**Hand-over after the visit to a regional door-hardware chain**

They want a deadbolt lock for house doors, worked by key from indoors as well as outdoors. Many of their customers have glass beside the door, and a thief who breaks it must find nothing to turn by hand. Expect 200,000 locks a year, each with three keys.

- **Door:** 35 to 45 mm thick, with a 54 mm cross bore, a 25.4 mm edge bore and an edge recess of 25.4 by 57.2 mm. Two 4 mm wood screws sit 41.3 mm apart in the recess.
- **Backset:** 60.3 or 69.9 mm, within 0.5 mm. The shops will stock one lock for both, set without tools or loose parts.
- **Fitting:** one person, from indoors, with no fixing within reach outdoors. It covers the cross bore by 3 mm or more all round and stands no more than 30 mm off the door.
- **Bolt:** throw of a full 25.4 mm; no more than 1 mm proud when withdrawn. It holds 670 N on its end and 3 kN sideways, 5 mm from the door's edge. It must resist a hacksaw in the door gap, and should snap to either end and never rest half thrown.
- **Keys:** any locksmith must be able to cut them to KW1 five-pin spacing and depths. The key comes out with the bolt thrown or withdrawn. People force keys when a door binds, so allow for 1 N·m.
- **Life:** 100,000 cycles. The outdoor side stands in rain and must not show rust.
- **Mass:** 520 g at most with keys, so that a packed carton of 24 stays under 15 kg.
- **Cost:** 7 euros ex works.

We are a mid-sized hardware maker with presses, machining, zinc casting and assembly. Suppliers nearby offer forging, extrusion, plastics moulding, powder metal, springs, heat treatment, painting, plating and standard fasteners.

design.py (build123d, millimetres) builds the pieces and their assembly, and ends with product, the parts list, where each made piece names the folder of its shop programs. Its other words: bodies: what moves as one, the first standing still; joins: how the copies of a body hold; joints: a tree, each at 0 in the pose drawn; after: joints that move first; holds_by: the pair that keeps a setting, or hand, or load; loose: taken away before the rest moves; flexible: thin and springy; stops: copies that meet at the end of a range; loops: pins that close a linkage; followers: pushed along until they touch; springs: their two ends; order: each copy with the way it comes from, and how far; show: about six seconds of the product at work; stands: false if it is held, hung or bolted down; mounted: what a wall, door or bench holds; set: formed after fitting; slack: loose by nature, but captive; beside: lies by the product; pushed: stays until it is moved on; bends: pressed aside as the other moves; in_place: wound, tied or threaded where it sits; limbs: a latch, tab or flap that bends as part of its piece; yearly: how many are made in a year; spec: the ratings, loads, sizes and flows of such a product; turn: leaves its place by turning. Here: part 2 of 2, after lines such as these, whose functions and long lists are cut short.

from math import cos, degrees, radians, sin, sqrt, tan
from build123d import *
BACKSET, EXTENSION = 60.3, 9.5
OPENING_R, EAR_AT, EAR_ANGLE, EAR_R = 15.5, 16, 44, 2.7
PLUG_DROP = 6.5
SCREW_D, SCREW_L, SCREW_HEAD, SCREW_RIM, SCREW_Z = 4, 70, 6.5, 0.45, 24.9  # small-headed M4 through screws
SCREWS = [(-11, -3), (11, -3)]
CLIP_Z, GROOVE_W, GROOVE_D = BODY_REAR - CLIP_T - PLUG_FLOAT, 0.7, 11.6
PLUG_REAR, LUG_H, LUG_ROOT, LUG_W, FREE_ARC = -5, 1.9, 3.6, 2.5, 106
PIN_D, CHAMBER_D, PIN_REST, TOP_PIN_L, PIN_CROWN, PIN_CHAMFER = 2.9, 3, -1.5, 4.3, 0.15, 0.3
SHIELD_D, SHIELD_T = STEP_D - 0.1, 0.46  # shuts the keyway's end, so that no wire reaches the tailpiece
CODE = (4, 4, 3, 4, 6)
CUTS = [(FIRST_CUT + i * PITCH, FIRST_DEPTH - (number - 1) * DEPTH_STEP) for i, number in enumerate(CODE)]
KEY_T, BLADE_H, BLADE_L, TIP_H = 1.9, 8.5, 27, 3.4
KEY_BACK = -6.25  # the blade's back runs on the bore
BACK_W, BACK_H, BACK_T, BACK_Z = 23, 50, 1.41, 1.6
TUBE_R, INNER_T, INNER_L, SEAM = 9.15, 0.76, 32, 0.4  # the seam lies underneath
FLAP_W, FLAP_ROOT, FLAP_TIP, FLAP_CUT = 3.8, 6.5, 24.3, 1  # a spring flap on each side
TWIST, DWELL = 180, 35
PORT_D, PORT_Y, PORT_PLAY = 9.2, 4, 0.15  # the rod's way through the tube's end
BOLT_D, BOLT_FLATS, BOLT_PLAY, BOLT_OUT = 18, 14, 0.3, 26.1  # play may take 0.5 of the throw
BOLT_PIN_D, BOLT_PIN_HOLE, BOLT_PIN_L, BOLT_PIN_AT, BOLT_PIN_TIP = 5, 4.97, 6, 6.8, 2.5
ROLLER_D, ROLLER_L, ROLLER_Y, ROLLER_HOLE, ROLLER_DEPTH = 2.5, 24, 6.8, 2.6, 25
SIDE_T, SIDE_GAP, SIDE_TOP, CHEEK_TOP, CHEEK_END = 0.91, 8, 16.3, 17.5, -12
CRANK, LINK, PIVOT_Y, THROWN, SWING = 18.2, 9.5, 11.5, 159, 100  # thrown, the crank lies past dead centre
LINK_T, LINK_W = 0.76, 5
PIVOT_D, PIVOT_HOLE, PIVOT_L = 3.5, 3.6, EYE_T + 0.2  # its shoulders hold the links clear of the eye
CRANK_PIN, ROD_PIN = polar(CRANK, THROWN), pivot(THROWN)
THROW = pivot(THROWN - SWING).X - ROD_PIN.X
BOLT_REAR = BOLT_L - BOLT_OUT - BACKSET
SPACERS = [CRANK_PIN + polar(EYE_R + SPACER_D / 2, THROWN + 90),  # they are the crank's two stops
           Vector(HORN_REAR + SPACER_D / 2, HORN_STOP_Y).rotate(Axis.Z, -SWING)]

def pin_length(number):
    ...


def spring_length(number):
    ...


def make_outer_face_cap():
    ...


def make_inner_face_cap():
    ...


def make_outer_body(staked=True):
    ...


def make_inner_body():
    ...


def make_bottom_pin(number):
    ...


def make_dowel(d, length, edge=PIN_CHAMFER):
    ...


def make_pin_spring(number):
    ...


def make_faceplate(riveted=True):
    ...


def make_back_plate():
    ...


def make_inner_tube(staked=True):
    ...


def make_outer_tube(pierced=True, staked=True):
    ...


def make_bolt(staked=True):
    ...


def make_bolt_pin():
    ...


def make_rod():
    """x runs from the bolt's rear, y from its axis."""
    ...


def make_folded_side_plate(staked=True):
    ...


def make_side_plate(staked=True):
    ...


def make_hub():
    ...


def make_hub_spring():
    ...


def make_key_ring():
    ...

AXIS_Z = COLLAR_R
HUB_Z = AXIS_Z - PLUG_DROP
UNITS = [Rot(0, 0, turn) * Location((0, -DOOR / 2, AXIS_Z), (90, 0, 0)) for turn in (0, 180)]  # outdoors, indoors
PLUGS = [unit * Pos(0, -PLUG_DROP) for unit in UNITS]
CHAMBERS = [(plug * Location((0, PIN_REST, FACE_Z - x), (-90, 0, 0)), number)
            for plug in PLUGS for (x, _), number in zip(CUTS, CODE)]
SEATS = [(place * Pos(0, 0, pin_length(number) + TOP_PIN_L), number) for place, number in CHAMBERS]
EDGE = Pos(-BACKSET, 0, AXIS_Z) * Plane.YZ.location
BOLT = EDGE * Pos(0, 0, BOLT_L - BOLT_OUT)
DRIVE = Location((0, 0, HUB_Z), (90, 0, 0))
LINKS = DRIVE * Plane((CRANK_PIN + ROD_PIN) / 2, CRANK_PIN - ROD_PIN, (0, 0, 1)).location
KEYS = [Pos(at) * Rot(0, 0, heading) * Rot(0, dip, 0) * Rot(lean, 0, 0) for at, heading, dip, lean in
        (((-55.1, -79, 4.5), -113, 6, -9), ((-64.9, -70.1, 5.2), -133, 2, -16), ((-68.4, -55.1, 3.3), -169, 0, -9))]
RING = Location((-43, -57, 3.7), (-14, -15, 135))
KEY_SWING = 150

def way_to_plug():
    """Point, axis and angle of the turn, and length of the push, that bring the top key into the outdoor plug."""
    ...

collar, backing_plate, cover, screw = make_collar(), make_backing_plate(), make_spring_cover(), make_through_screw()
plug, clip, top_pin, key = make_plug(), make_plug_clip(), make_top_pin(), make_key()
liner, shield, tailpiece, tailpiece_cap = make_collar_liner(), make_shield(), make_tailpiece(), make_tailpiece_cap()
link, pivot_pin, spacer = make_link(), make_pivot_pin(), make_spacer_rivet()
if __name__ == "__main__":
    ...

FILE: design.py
    assembly = Compound(children=[
        *[unit * collar for unit in UNITS],  # Collar
        *[unit * liner for unit in UNITS],  # Collar liner
        *[unit * Rot(0, 0, EAR_ANGLE) * backing_plate for unit in UNITS],  # Backing plate
        UNITS[0] * make_outer_body(),  # Outer body-1
        UNITS[1] * make_inner_body(),  # Inner body-1
        UNITS[0] * make_outer_face_cap(),  # Outer face cap-1
        UNITS[1] * make_inner_face_cap(),  # Inner face cap-1
        *[unit * cover for unit in UNITS],  # Spring cover
        *[place * plug for place in PLUGS],  # Plug
        *[place * Location((0, 0, CLIP_Z + 0.05), (0, 0, -90)) * clip for place in PLUGS],  # Plug clip
        *[place * make_bottom_pin(3) for place, number in CHAMBERS if number == 3],  # Bottom pin 3
        *[place * make_bottom_pin(4) for place, number in CHAMBERS if number == 4],  # Bottom pin 4
        *[place * make_bottom_pin(6) for place, number in CHAMBERS if number == 6],  # Bottom pin 6
        *[place * Pos(0, 0, pin_length(number)) * top_pin for place, number in CHAMBERS],  # Top pin
        *[place * make_pin_spring(3) for place, number in SEATS if number == 3],  # Pin spring 3
        *[place * make_pin_spring(4) for place, number in SEATS if number == 4],  # Pin spring 4
        *[place * make_pin_spring(6) for place, number in SEATS if number == 6],  # Pin spring 6
        *[place * Pos(0, 0, PLUG_REAR - SHIELD_T) * shield for place in PLUGS],  # Shield
        *[place * Location((0, 0, PLUG_REAR - SHIELD_T - 0.1), way * SWING / 2) * tailpiece
          for place, way in zip(PLUGS, (1, -1))],  # Tailpiece
        *[place * tailpiece_cap for place in PLUGS],  # Tailpiece cap
        *[UNITS[1] * Pos(x, y, SCREW_Z) * screw for x, y in SCREWS],  # Through screw
        EDGE * make_faceplate(),  # Faceplate-1
        EDGE * Pos(0, 0, BACK_Z) * make_back_plate(),  # Back plate-1
        EDGE * make_inner_tube(),  # Inner tube-1
        EDGE * make_outer_tube(),  # Outer tube-1
        BOLT * make_bolt(),  # Bolt-1
        BOLT * Location((0, -BOLT_PIN_TIP, -BOLT_PIN_AT), (90, 0, 0)) * make_bolt_pin(),  # Bolt pin-1
        BOLT * Pos(0, ROLLER_Y, -ROLLER_DEPTH) * make_dowel(ROLLER_D, ROLLER_L),  # Roller-1
        DRIVE * Pos(BOLT_REAR, PLUG_DROP) * make_rod(),  # Rod-1
        DRIVE * Pos(0, 0, (SIDE_GAP + SIDE_T) / 2) * make_folded_side_plate(),  # Folded side plate-1
        DRIVE * Pos(0, 0, -(SIDE_GAP + SIDE_T) / 2) * make_side_plate(),  # Side plate-1
        *[DRIVE * Pos(at) * spacer for at in SPACERS],  # Spacer rivet
        DRIVE * make_hub(),  # Hub-1
        Pos(0, 0, HUB_Z) * make_hub_spring(),  # Hub spring-1
        *[LINKS * Pos(0, 0, side * (PIVOT_L + LINK_T) / 2) * link for side in (1, -1)],  # Link
        *[DRIVE * Pos(at) * pivot_pin for at in (CRANK_PIN, ROD_PIN)],  # Pivot pin
        *[place * key for place in KEYS],  # Key
        RING * make_key_ring(),  # Key ring-1
    ])


def copies(name, *numbers):
    return [f"{name}-{n}" for n in numbers]


def put(names, way, travel):
    return {"put": names, "from": way, "travel": travel}


def stack(name, i):
    """The copy of a bottom pin or a spring in chamber i of the ten."""
    numbers = (2 * CODE)[:i + 1]
    return f"{name} {numbers[-1]}-{numbers.count(numbers[-1])}"


def unit_steps(n, side, out):
    chambers, inward = range(5 * n - 5, 5 * n), [0, -out[1], 0]
    return [{"group": f"{side} cylinder", "steps": [
                {"put": [f"{side} body-1"]}, put([f"{side} face cap-1"], out, 10), put(copies("Plug", n), out, 40),
                put(copies("Plug clip", n), Z, 20), put(copies("Shield", n), inward, 10), put(copies("Tailpiece", n), inward, 10),
                put(copies("Tailpiece cap", n), inward, 25), put([stack("Bottom pin", i) for i in chambers], Z, 30),
                put([f"Top pin-{i + 1}" for i in chambers], Z, 25), put([stack("Pin spring", i) for i in chambers], Z, 20),
                put(copies("Spring cover", n), Z, 15)]},
            {"group": f"{side} unit", "steps": [
                {"put": copies("Collar", n)}, put(copies("Collar liner", n), inward, 30), put([f"@{side} cylinder"], out, 55),
                put(copies("Backing plate", n), inward, 30)]},
            put([f"@{side} unit"], out, 55)]


X, Y, Z, FRONT, OUTDOORS = [1, 0, 0], [0, 1, 0], [0, 0, 1], [-1, 0, 0], [0, -1, 0]
STAINLESS, MILD_STEEL, RIVET_STEEL, BRASS = "stainless steel 304", "steel DC01", "cold-heading steel C10C", "brass C260"
YELLOW_ZINC = "brass-toned passivation"
MADE = {  # material and finish: pieces
    (STAINLESS, "brushed stainless steel"): ["Collar", "Outer face cap", "Inner face cap", "Faceplate"],
    # the three pin springs are one spring at three fitted lengths
    (STAINLESS, "stainless steel"): ["Spring cover", "Pin spring 3", "Pin spring 4", "Pin spring 6", "Key ring"],
    ("stainless spring steel 301", "stainless steel"): ["Plug clip", "Shield"],
    (MILD_STEEL, YELLOW_ZINC): ["Backing plate", "Outer tube"],
    ("steel HC380LA", YELLOW_ZINC): ["Side plate", "Folded side plate"],
    (MILD_STEEL, "zinc steel"): ["Tailpiece cap", "Collar liner"],
    ("steel C45", YELLOW_ZINC): ["Inner tube", "Link"],
    ("steel C45", "zinc steel"): ["Tailpiece", "Back plate"],
    (RIVET_STEEL, YELLOW_ZINC): ["Spacer rivet", "Pivot pin", "Bolt pin"],
    ("sintered steel", "blackened steel"): ["Hub"],
    ("spring steel", "blackened steel"): ["Hub spring"],
    ("zinc", "zinc"): ["Outer body", "Inner body", "Rod"],
    ("zinc", "nickel"): ["Bolt"],
    ("brass C360", "nickel"): ["Plug"],
    ("nickel silver C770", "nickel"): ["Key"],
    ("brass C360", "brass"): ["Bottom pin 3", "Bottom pin 4", "Bottom pin 6"],
    (BRASS, "brass"): ["Top pin"],
}
SET = ["Collar", "Outer face cap", "Inner face cap", "Spring cover", "Tailpiece cap", "Faceplate", "Inner tube", "Bolt",
       "Outer tube", "Side plate", "Folded side plate", "Spacer rivet", "Pivot pin", "Outer body"]
SPRINGY = ["Plug clip", "Hub spring"]
PLATES = ["Folded side plate-1", "Side plate-1"]
FLAPS = {"near flap": -1, "far flap": 1}
KEY_AT, KEY_AXIS, KEY_TURN, KEY_PUSH = way_to_plug()
KEY_READY = KEY_PUSH - BLADE_L - 8
KEY_IN = {"key": KEY_SWING, "bunch.turn": KEY_TURN, "bunch.slide": KEY_PUSH}
FREE_RANGE = [-(FREE_ARC + SWING) / 2, (FREE_ARC - SWING) / 2]
PINS, OUTDOOR_PINS, PIN_LIFT = range(len(CHAMBERS)), range(len(CODE)), KEY_BACK + BLADE_H - PIN_REST
INDOOR_KEY_IN = {f"bottom pin {len(CODE) + i + 1}": KEY_BACK + height - PIN_REST for i, (_, height) in enumerate(CUTS)}

product = {
    "name": "Double-cylinder deadbolt",
    "yearly": 200000,
    "pieces": {
        **{name: {"folder": name.lower().replace(" ", "_"), "material": material, "finish": finish,
                  "set": name in SET, "flexible": name in SPRINGY} for (material, finish), names in MADE.items() for name in names},
        "Through screw": {"bought": "countersunk lock screw M4x70, small head 6.5, class 10.9, with locking patch",
                          "material": "bolt steel 23MnB4", "finish": "nickel", "grams": 5.9,
                          "threads": [{"male": True, "d": SCREW_D, "pitch": 0.7,
                                       "from": [0, 0, -SCREW_L / 2], "to": [0, 0, SCREW_RIM - SCREW_L]}]},
        "Roller": {"bought": "ISO 8734 hardened dowel pin 2.5x24", "material": "bearing steel 100Cr6",
                   "finish": "steel", "grams": 0.92},
    },
    "bodies": {
        "case": [],
        "nose": ["Faceplate-1", "Back plate-1", "Inner tube-1"],
        "bolt": ["Bolt-1", "Bolt pin-1", "Roller-1"],  # the roller spins freely in its closed hole
        "rod": ["Rod-1"],
        "links": [*copies("Link", 1, 2), *copies("Pivot pin", 1, 2)],
        "hub": ["Hub-1", *copies("Tailpiece", 1, 2)],  # the tailpieces slide in the hub's slot to suit the door
        "outdoor plug": ["Plug-1", "Plug clip-1", "Shield-1", "Tailpiece cap-1"],
        "indoor plug": ["Plug-2", "Plug clip-2", "Shield-2", "Tailpiece cap-2"],
        **{f"bottom pin {i + 1}": [stack("Bottom pin", i)] for i in PINS},
        **{f"top pin {i + 1}": [f"Top pin-{i + 1}"] for i in PINS},
        "bunch": ["Key ring-1", *copies("Key", 2, 3)],  # the two spare keys dangle freely on the ring
        "key": ["Key-1"],
    },

    "joints": [
        {"name": "hub", "type": "hinge", "on": "case", "moves": "hub", "at": DRIVE.position, "axis": Y, "range": [0, SWING],
         "after": KEY_IN | INDOOR_KEY_IN, "holds_by": ["Hub spring-1", "Hub-1"]},
        # A plug turns in its body's bore, a swing to either side, and its lug drives tailpiece and hub.
        *[{"name": name, "type": "hinge", "on": "hub", "moves": name, "at": place.position, "axis": Y,
           "range": FREE_RANGE, "after": keyed}
          for name, place, keyed in (("outdoor plug", PLUGS[0], KEY_IN), ("indoor plug", PLUGS[1], INDOOR_KEY_IN))],
        {"name": "bunch", "type": "turn-slide", "on": "outdoor plug", "moves": "bunch", "at": KEY_AT, "axis": Y, "about": KEY_AXIS,
         "loose": True, "range": {"slide": [KEY_READY, KEY_PUSH], "turn": [0, KEY_TURN]}},
        {"name": "key", "type": "hinge", "on": "bunch", "moves": "key", "at": RING.position, "axis": RING.z_axis.direction,
         "slack": True},
        *[{"name": f"{kind} pin {i + 1}", "type": "slide", "on": on, "moves": f"{kind} pin {i + 1}", "at": CHAMBERS[i][0].position,
           "axis": Z, "range": [0, PIN_LIFT]}
          for i in PINS for kind, on in (("bottom", "outdoor plug" if i in OUTDOOR_PINS else "indoor plug"), ("top", "case"))],
        {"name": "links", "type": "hinge", "on": "hub", "moves": "links", "at": (DRIVE * Pos(CRANK_PIN)).position, "axis": Y},
        # only the rod's tail runs in the case; its head is guided by the bolt
        {"name": "rod", "type": "slide", "on": "case", "moves": "rod", "at": (DRIVE * Pos(ROD_PIN)).position, "axis": X,
         "range": [-0.2, THROW]},
        # the tongue in its slot drives the slide, and the bolt pin in its groove takes the bolt along
        {"name": "backset", "type": "turn-slide", "on": "case", "moves": "nose", "at": EDGE.position, "axis": FRONT,
         "range": {"slide": [0, EXTENSION], "turn": [0, TWIST]}, "holds_by": ["Inner tube-1", "Outer tube-1"]},
        {"name": "bolt", "type": "slide", "on": "nose", "moves": "bolt", "at": EDGE.position, "axis": X,
         "range": [-0.3, THROW + 0.3]},
    ],
    "limbs": [{"name": name, "of": "Inner tube-1",
               "box": [[side * TUBE_R - 2, -(FLAP_W + FLAP_CUT) / 2, FLAP_ROOT],
                       [side * TUBE_R + 2, (FLAP_W + FLAP_CUT) / 2, FLAP_TIP + FLAP_CUT / 2]],
               "at": (EDGE * Pos(side * (TUBE_R + INNER_T / 2), 0, FLAP_ROOT)).position, "axis": [0, 0, -side], "range": [0, 1.2]}
              for name, side in FLAPS.items()],
    "loops": [{"between": ["links", "rod"], "at": (DRIVE * Pos(ROD_PIN)).position, "axis": Y}],
    "stops": [{"joint": "hub", "at": 0, "between": ["Hub-1", "Spacer rivet-1"]},
              {"joint": "hub", "at": SWING, "between": ["Hub-1", "Spacer rivet-2"]},
              *[{"joint": "backset.turn", "at": end, "between": ["Inner tube-1", "Outer tube-1"]} for end in (0, TWIST)],
              *[{"joint": name, "at": end, "between": [f"Plug-{n}", f"Tailpiece-{n}"]}
                for n, name in ((1, "outdoor plug"), (2, "indoor plug")) for end in FREE_RANGE]],
    "followers": [*[{"joint": f"bottom pin {i + 1}", "between": [stack("Bottom pin", i), "Key-1"], "toward": -1}
                    for i in OUTDOOR_PINS],
                  *[{"joint": f"top pin {i + 1}", "between": [f"Top pin-{i + 1}", stack("Bottom pin", i), f"Plug-{i // len(CODE) + 1}"],
                     "toward": -1} for i in PINS],
                  *[{"joint": name, "between": [name, "Outer tube-1"], "toward": -1} for name in FLAPS],
                  {"joint": "backset.slide", "between": ["Inner tube-1", "Outer tube-1"], "pushed": True},
                  {"joint": "bolt", "between": ["Bolt pin-1", "Rod-1"], "pushed": True}],
    "springs": [{"copy": stack("Pin spring", i), "from": [f"top pin {i + 1}", seat.position],
                 "to": ["case", (seat * Pos(0, 0, spring_length(number))).position]} for i, (seat, number) in zip(PINS, SEATS)],
    "bends": [["Hub spring-1", "Hub-1"]],  # cam, leaf, journals and pivots are greased
    "joins": [*[[f"Collar-{n}", f"Backing plate-{n}", "crimp"] for n in (1, 2)],
              *[[f"Tailpiece cap-{n}", f"Plug-{n}", "crimp"] for n in (1, 2)],
              *[[f"Plug clip-{n}", f"Plug-{n}", "snap"] for n in (1, 2)],
              ["Outer face cap-1", "Outer body-1", "crimp"], ["Inner face cap-1", "Inner body-1", "crimp"],
              ["Spring cover-1", "Outer body-1", "crimp"], ["Spring cover-2", "Inner body-1", "crimp"],
              ["Faceplate-1", "Back plate-1", "stake"], ["Inner tube-1", "Back plate-1", "stake"],
              ["Bolt pin-1", "Bolt-1", "press"],
              *[[plate, "Outer tube-1", "stake"] for plate in PLATES],
              *[[f"Spacer rivet-{k}", plate, "stake"] for k in (1, 2) for plate in PLATES],
              *[[f"Pivot pin-{k}", f"Link-{n}", "stake"] for k in (1, 2) for n in (1, 2)],
              *[[f"Key-{n}", "Key ring-1", "linked"] for n in (2, 3)]],
    "order": [
        {"group": "drive", "steps": [
            {"put": ["Link-1"]}, put(copies("Pivot pin", 1, 2), Y, 10), put(["Hub-1"], Y, 15), put(["Rod-1"], Y, 15),
            put(["Link-2"], Y, 10), put(["Folded side plate-1"], OUTDOORS, 15), put(copies("Spacer rivet", 1, 2), Y, 20),
            put(["Hub spring-1"], Y, 15), put(["Side plate-1"], Y, 10)]},
        {"put": ["Outer tube-1"]}, {"put": ["@drive"], "path": [[25.5, 0, 0], [0, 0, PORT_Y], [30, 0, 0]]},
        {"group": "bolt", "steps": [{"put": ["Bolt-1"]}, put(["Roller-1"], X, 30)]},
        put(["@bolt"], FRONT, 25), put(["Bolt pin-1"], [0, 0, -1], 15),
        {"group": "nose", "steps": [{"put": ["Back plate-1"]}, put(["Inner tube-1"], X, 10), put(["Faceplate-1"], FRONT, 10)]},
        put(["@nose"], FRONT, 65),
        *unit_steps(1, "Outer", OUTDOORS), *unit_steps(2, "Inner", Y), put(copies("Through screw", 1, 2), Y, 80),
        put(["Key-3"], Z, 15), put(["Key-2"], Z, 15), put(["Key-1"], Z, 15), {"put": ["Key ring-1"], "in_place": "threaded"},
    ],
    "show": [{"move": {"key": KEY_SWING, "bunch.turn": KEY_TURN / 5, "bunch.slide": KEY_READY}, "seconds": 0.7},
             {"move": {"bunch.turn": KEY_TURN}, "seconds": 0.9}, {"move": {"bunch.slide": KEY_PUSH}, "seconds": 0.8},
             # the indoor plug stands locked while its tailpiece idles through the free arc
             {"move": {"hub": SWING, "indoor plug": -SWING}, "seconds": 1.2}, {"move": {"outdoor plug": -SWING}, "seconds": 0.6},
             {"move": {"hub": 0, "indoor plug": 0}, "seconds": 1.2}, {"move": {"outdoor plug": 0}, "seconds": 0.6}],
    # the fingers turn the hub through key, plug and tailpiece, one to one
    "spec": {"work": [{"drive": "hub", "by": "finger", "out": "rod", "travel": 25, "newtons": 20}],
             "loads": [{"on": "Bolt-1", "newtons": 670, "way": X, "at": [-BACKSET - BOLT_OUT, 0, AXIS_Z]},
                       {"on": "Bolt-1", "newtons": 3000, "way": Y, "at": [-BACKSET - 5, 0, AXIS_Z]},
                       {"joint": "hub", "newton_metres": 1}],
             "grams": 470},
    "stands": False,
    # The through screws clamp the collars on the door, and two wood screws hold the faceplate in its edge.
    # Door, wood screws, strike and wall hook are not drawn
    "mounted": ["Faceplate-1", *copies("Collar", 1, 2)],
    "beside": [*copies("Key", 1, 2, 3), "Key ring-1"],
}
